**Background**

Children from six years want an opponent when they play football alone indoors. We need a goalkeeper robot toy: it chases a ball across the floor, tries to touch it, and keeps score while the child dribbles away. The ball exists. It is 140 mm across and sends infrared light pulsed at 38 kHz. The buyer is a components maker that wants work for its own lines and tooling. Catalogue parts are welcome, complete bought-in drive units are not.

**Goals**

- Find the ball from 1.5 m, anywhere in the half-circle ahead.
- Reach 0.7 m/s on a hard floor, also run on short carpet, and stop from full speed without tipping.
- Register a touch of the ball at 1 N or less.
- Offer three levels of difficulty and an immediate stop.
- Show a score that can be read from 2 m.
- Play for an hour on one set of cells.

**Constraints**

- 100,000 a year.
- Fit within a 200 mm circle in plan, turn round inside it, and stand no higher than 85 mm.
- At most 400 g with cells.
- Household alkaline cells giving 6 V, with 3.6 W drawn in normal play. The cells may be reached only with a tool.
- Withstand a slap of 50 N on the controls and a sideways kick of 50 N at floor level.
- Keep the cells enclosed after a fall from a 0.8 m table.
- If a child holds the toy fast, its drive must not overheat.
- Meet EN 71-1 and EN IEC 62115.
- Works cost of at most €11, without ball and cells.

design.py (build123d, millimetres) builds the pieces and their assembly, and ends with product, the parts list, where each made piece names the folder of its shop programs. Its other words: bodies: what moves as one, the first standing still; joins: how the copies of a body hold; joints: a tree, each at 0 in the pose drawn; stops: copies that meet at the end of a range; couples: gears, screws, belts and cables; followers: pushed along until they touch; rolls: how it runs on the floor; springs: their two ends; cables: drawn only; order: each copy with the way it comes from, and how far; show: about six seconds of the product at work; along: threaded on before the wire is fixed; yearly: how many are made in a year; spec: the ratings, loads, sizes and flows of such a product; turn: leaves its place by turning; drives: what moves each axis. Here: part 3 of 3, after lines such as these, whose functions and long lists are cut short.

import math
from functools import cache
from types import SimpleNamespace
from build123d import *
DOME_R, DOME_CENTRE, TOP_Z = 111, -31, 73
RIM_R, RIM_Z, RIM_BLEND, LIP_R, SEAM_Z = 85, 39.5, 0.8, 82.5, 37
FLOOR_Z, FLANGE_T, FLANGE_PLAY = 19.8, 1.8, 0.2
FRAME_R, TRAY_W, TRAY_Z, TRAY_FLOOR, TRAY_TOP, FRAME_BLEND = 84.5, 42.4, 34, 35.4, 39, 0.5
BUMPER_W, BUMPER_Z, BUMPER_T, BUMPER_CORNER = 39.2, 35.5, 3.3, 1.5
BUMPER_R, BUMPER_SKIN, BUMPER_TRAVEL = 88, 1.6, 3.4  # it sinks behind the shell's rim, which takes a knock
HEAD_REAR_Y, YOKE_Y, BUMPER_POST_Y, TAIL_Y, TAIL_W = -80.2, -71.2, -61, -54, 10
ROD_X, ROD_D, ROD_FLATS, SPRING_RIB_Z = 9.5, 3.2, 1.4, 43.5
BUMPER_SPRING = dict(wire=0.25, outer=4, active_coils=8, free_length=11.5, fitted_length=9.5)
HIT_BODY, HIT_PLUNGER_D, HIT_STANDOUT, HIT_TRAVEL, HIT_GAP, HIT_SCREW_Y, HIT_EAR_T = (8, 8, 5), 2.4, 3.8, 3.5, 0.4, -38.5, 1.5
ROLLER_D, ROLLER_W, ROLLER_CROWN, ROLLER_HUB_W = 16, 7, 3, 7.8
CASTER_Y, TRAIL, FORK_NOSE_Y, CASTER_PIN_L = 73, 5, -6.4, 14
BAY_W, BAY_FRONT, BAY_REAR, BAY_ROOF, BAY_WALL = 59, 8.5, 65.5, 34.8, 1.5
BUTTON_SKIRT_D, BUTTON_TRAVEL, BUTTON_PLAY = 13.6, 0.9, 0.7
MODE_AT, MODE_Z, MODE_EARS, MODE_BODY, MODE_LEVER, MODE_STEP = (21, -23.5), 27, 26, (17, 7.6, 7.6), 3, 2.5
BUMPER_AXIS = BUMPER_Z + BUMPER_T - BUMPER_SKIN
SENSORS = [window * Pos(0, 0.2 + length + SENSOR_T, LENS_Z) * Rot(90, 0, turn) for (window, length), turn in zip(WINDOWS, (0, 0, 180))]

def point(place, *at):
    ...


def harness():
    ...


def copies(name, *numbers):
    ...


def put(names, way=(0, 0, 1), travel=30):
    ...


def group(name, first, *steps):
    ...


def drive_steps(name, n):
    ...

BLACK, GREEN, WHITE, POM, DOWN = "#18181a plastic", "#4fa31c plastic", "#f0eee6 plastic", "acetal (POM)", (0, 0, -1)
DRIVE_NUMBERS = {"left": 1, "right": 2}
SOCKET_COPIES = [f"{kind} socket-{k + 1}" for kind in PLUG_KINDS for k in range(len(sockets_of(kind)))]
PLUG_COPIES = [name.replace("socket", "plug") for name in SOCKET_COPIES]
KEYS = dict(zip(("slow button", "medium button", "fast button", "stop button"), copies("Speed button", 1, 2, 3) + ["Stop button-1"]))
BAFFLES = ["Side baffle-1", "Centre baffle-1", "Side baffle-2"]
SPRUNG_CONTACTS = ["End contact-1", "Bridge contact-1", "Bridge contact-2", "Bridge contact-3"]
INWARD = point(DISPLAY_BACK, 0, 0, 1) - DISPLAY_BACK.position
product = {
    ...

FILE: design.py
    "rolls": {"along": [0, -1, 0], "wheels": [["left wheel", "Tyre-1"], ["right wheel", "Tyre-2"], ["caster roller", "Caster roller-1"]]},
    # Each cell spring also presses on its cell, with 4 N.
    "springs": [{"copy": f"Bumper spring-{n}", "from": ["bumper", [x, YOKE_Y, BUMPER_AXIS]], "to": ["frame", [x, YOKE_Y + BUMPER_SPRING["fitted_length"], BUMPER_AXIS]]}
                for n, x in enumerate((ROD_X, -ROD_X), 1)],
    # Rails: 6 V from four LR6 cells (battery lead) through a MOSFET against reversed cells, a 1.1 A resettable fuse against shorts and the mode switch (mode lead),
    #   0.6 A running, 1.3 A for half a second at a start; 3.3 V, 120 mA, from the main board's regulator for controller, display and receivers.
    # Left and right motor: one bridge each of the DRV8848, by the motor leads. Left to itself the bridge limits each to 0.31 A: the rated torque, and 0.7 W in a
    #   locked motor. A controller pin raises that to 0.6 A for a start. Both shunts and the fault pin are controller inputs; 2 s at the limit puts the bridge to sleep.
    #   It brakes by running the duty down over 0.3 s, which the motors' speed follows without encoders; asleep, the bridge lets them coast.
    # Three receivers: controller inputs, by the sensor leads. Hit switch: controller input, by the hit lead. Mode switch's second pole: controller input.
    # Display: its TM1650 driver on two wires from the controller, by the display lead. Speaker: a transistor on 6 V, by the speaker lead.
    # Speed buttons: controller inputs on the board. Stop button: a controller input that starts the 0.3 s ramp;
    #   it also starts a timer on the main board, which pulls the bridge's sleep pin low at the ramp's end, even if the controller hangs.
    # Plugs: battery JST EH; mode, motors and sensors JST PH of 4, 2 and 3 ways; display, speaker and hit switch JST ZH of 4, 3 and 2 ways. No lead fits a socket of another pin-out.
    "cables": harness(),
    "order": [
        {"put": ["Tub-1"]},
        *[step for n, name in enumerate(SPRUNG_CONTACTS, 1) for step in (
            group(f"contact {n}", name, put(f"Cell spring-{n}", (0, 1 if n % 2 else -1, 0))), put(f"@contact {n}", DOWN))],
        put("End contact-2", DOWN), put("Door insert-1"),
        put("Switch cap-1", travel=40), put(["Mode switch-1", "Mode slider-1"], travel=40), put(copies("Mode switch screw", 1, 2)),
        group("caster", "Caster fork-1", put("Caster roller-1", DOWN), put("Caster pin-1", (-1, 0, 0))), put("@caster", DOWN), put("Caster screw-1"), put("Speaker-1"),
        *[step for name, n in DRIVE_NUMBERS.items() for step in (drive_steps(name, n), put(f"@{name} drive", travel=60), put(copies("Drive screw", 2 * n - 1, 2 * n)))],
        *[step for n, (name, place) in enumerate(zip(BAFFLES, SENSORS), 1) for step in (
            group(f"sensor {n}", f"Sensor board-{n}", *[put(part, point(place, 0, 0, 1) - place.position) for part in (f"Receiver-{n}", name)]), put(f"@sensor {n}"))],
        # The bumper comes in level over its post, which squeezes the springs against their rib, and is then pushed down; the post holds it until the screw is in
        group("bumper", "Bumper-1", put(copies("Bumper spring", 1, 2), (0, 1, 0))),
        {"put": ["@bumper"], "path": [[0, 0, TRAY_TOP + 0.2 - BUMPER_Z], [0, -2.5, 0], [0, 0, 30]]}, put("Bumper screw-1"),
        put(["Hit switch-1", "Hit plunger-1"]), put("Hit switch screw-1"),
        group("main board", "Main board-1", put(SOCKET_COPIES), *[put([f"Tact switch-{n}", f"Tact stem-{n}"]) for n in (1, 2, 3, 4)]),
        put("@main board"), put(copies("Board screw", 1, 2, 3)), put(list(KEYS.values())),
        put("Display clamp-1"), put(copies("Display screw", 1, 2)),
        group("display", "Display board-1", put(["Display-1", "Display light guide-1"], -INWARD), put("Display pad-1", INWARD)), put("@display"),
        put(PLUG_COPIES), put("Shell-1", travel=45), put(copies("Body screw", 1, 2, 3, 4), DOWN, 45),
        put(copies("Cell", 1, 2, 3, 4), DOWN),
        group("door", "Battery door-1", put("Door screw keeper-1")),
        {"put": ["@door"], "turn": {"at": [0, BAY_REAR + 2, FLOOR_Z], "axis": [1, 0, 0], "angle": 20}, "path": [[0, -4.5, -1.6], [0, 0, -12]]},
        put("Door screw-1", DOWN),
    ],
    "show": [
        {"move": {"mode switch": MODE_STEP, "fast button": BUTTON_TRAVEL}, "seconds": 0.4},
        {"move": {"fast button": 0}, "light": True, "seconds": 0.3},
        {"move": {"left wheel": 360, "right wheel": -360, "caster swivel": 90}, "seconds": 1.4},
        {"move": {"left wheel": 0, "right wheel": 0, "caster swivel": -90}, "seconds": 1.2},
        {"move": {"caster swivel": 0}, "seconds": 0.3},
        {"move": {"roll": 300}, "seconds": 1.2},
        {"move": {"bumper": BUMPER_TRAVEL}, "seconds": 0.3},
        {"move": {"bumper": 0, "roll": 150}, "seconds": 1},
    ],
    "spec": {"size": [BUMPER_R + CASTER_Y + TRAIL + ROLLER_D / 2, 2 * RIM_R, TOP_Z], "grams": 350, "volts": 6, "watts": 3.6,
             "work": [{"drive": "bumper", "by": "finger", "out": "hit plunger", "travel": BUMPER_TRAVEL - HIT_GAP, "newtons": 0.2}]},
}
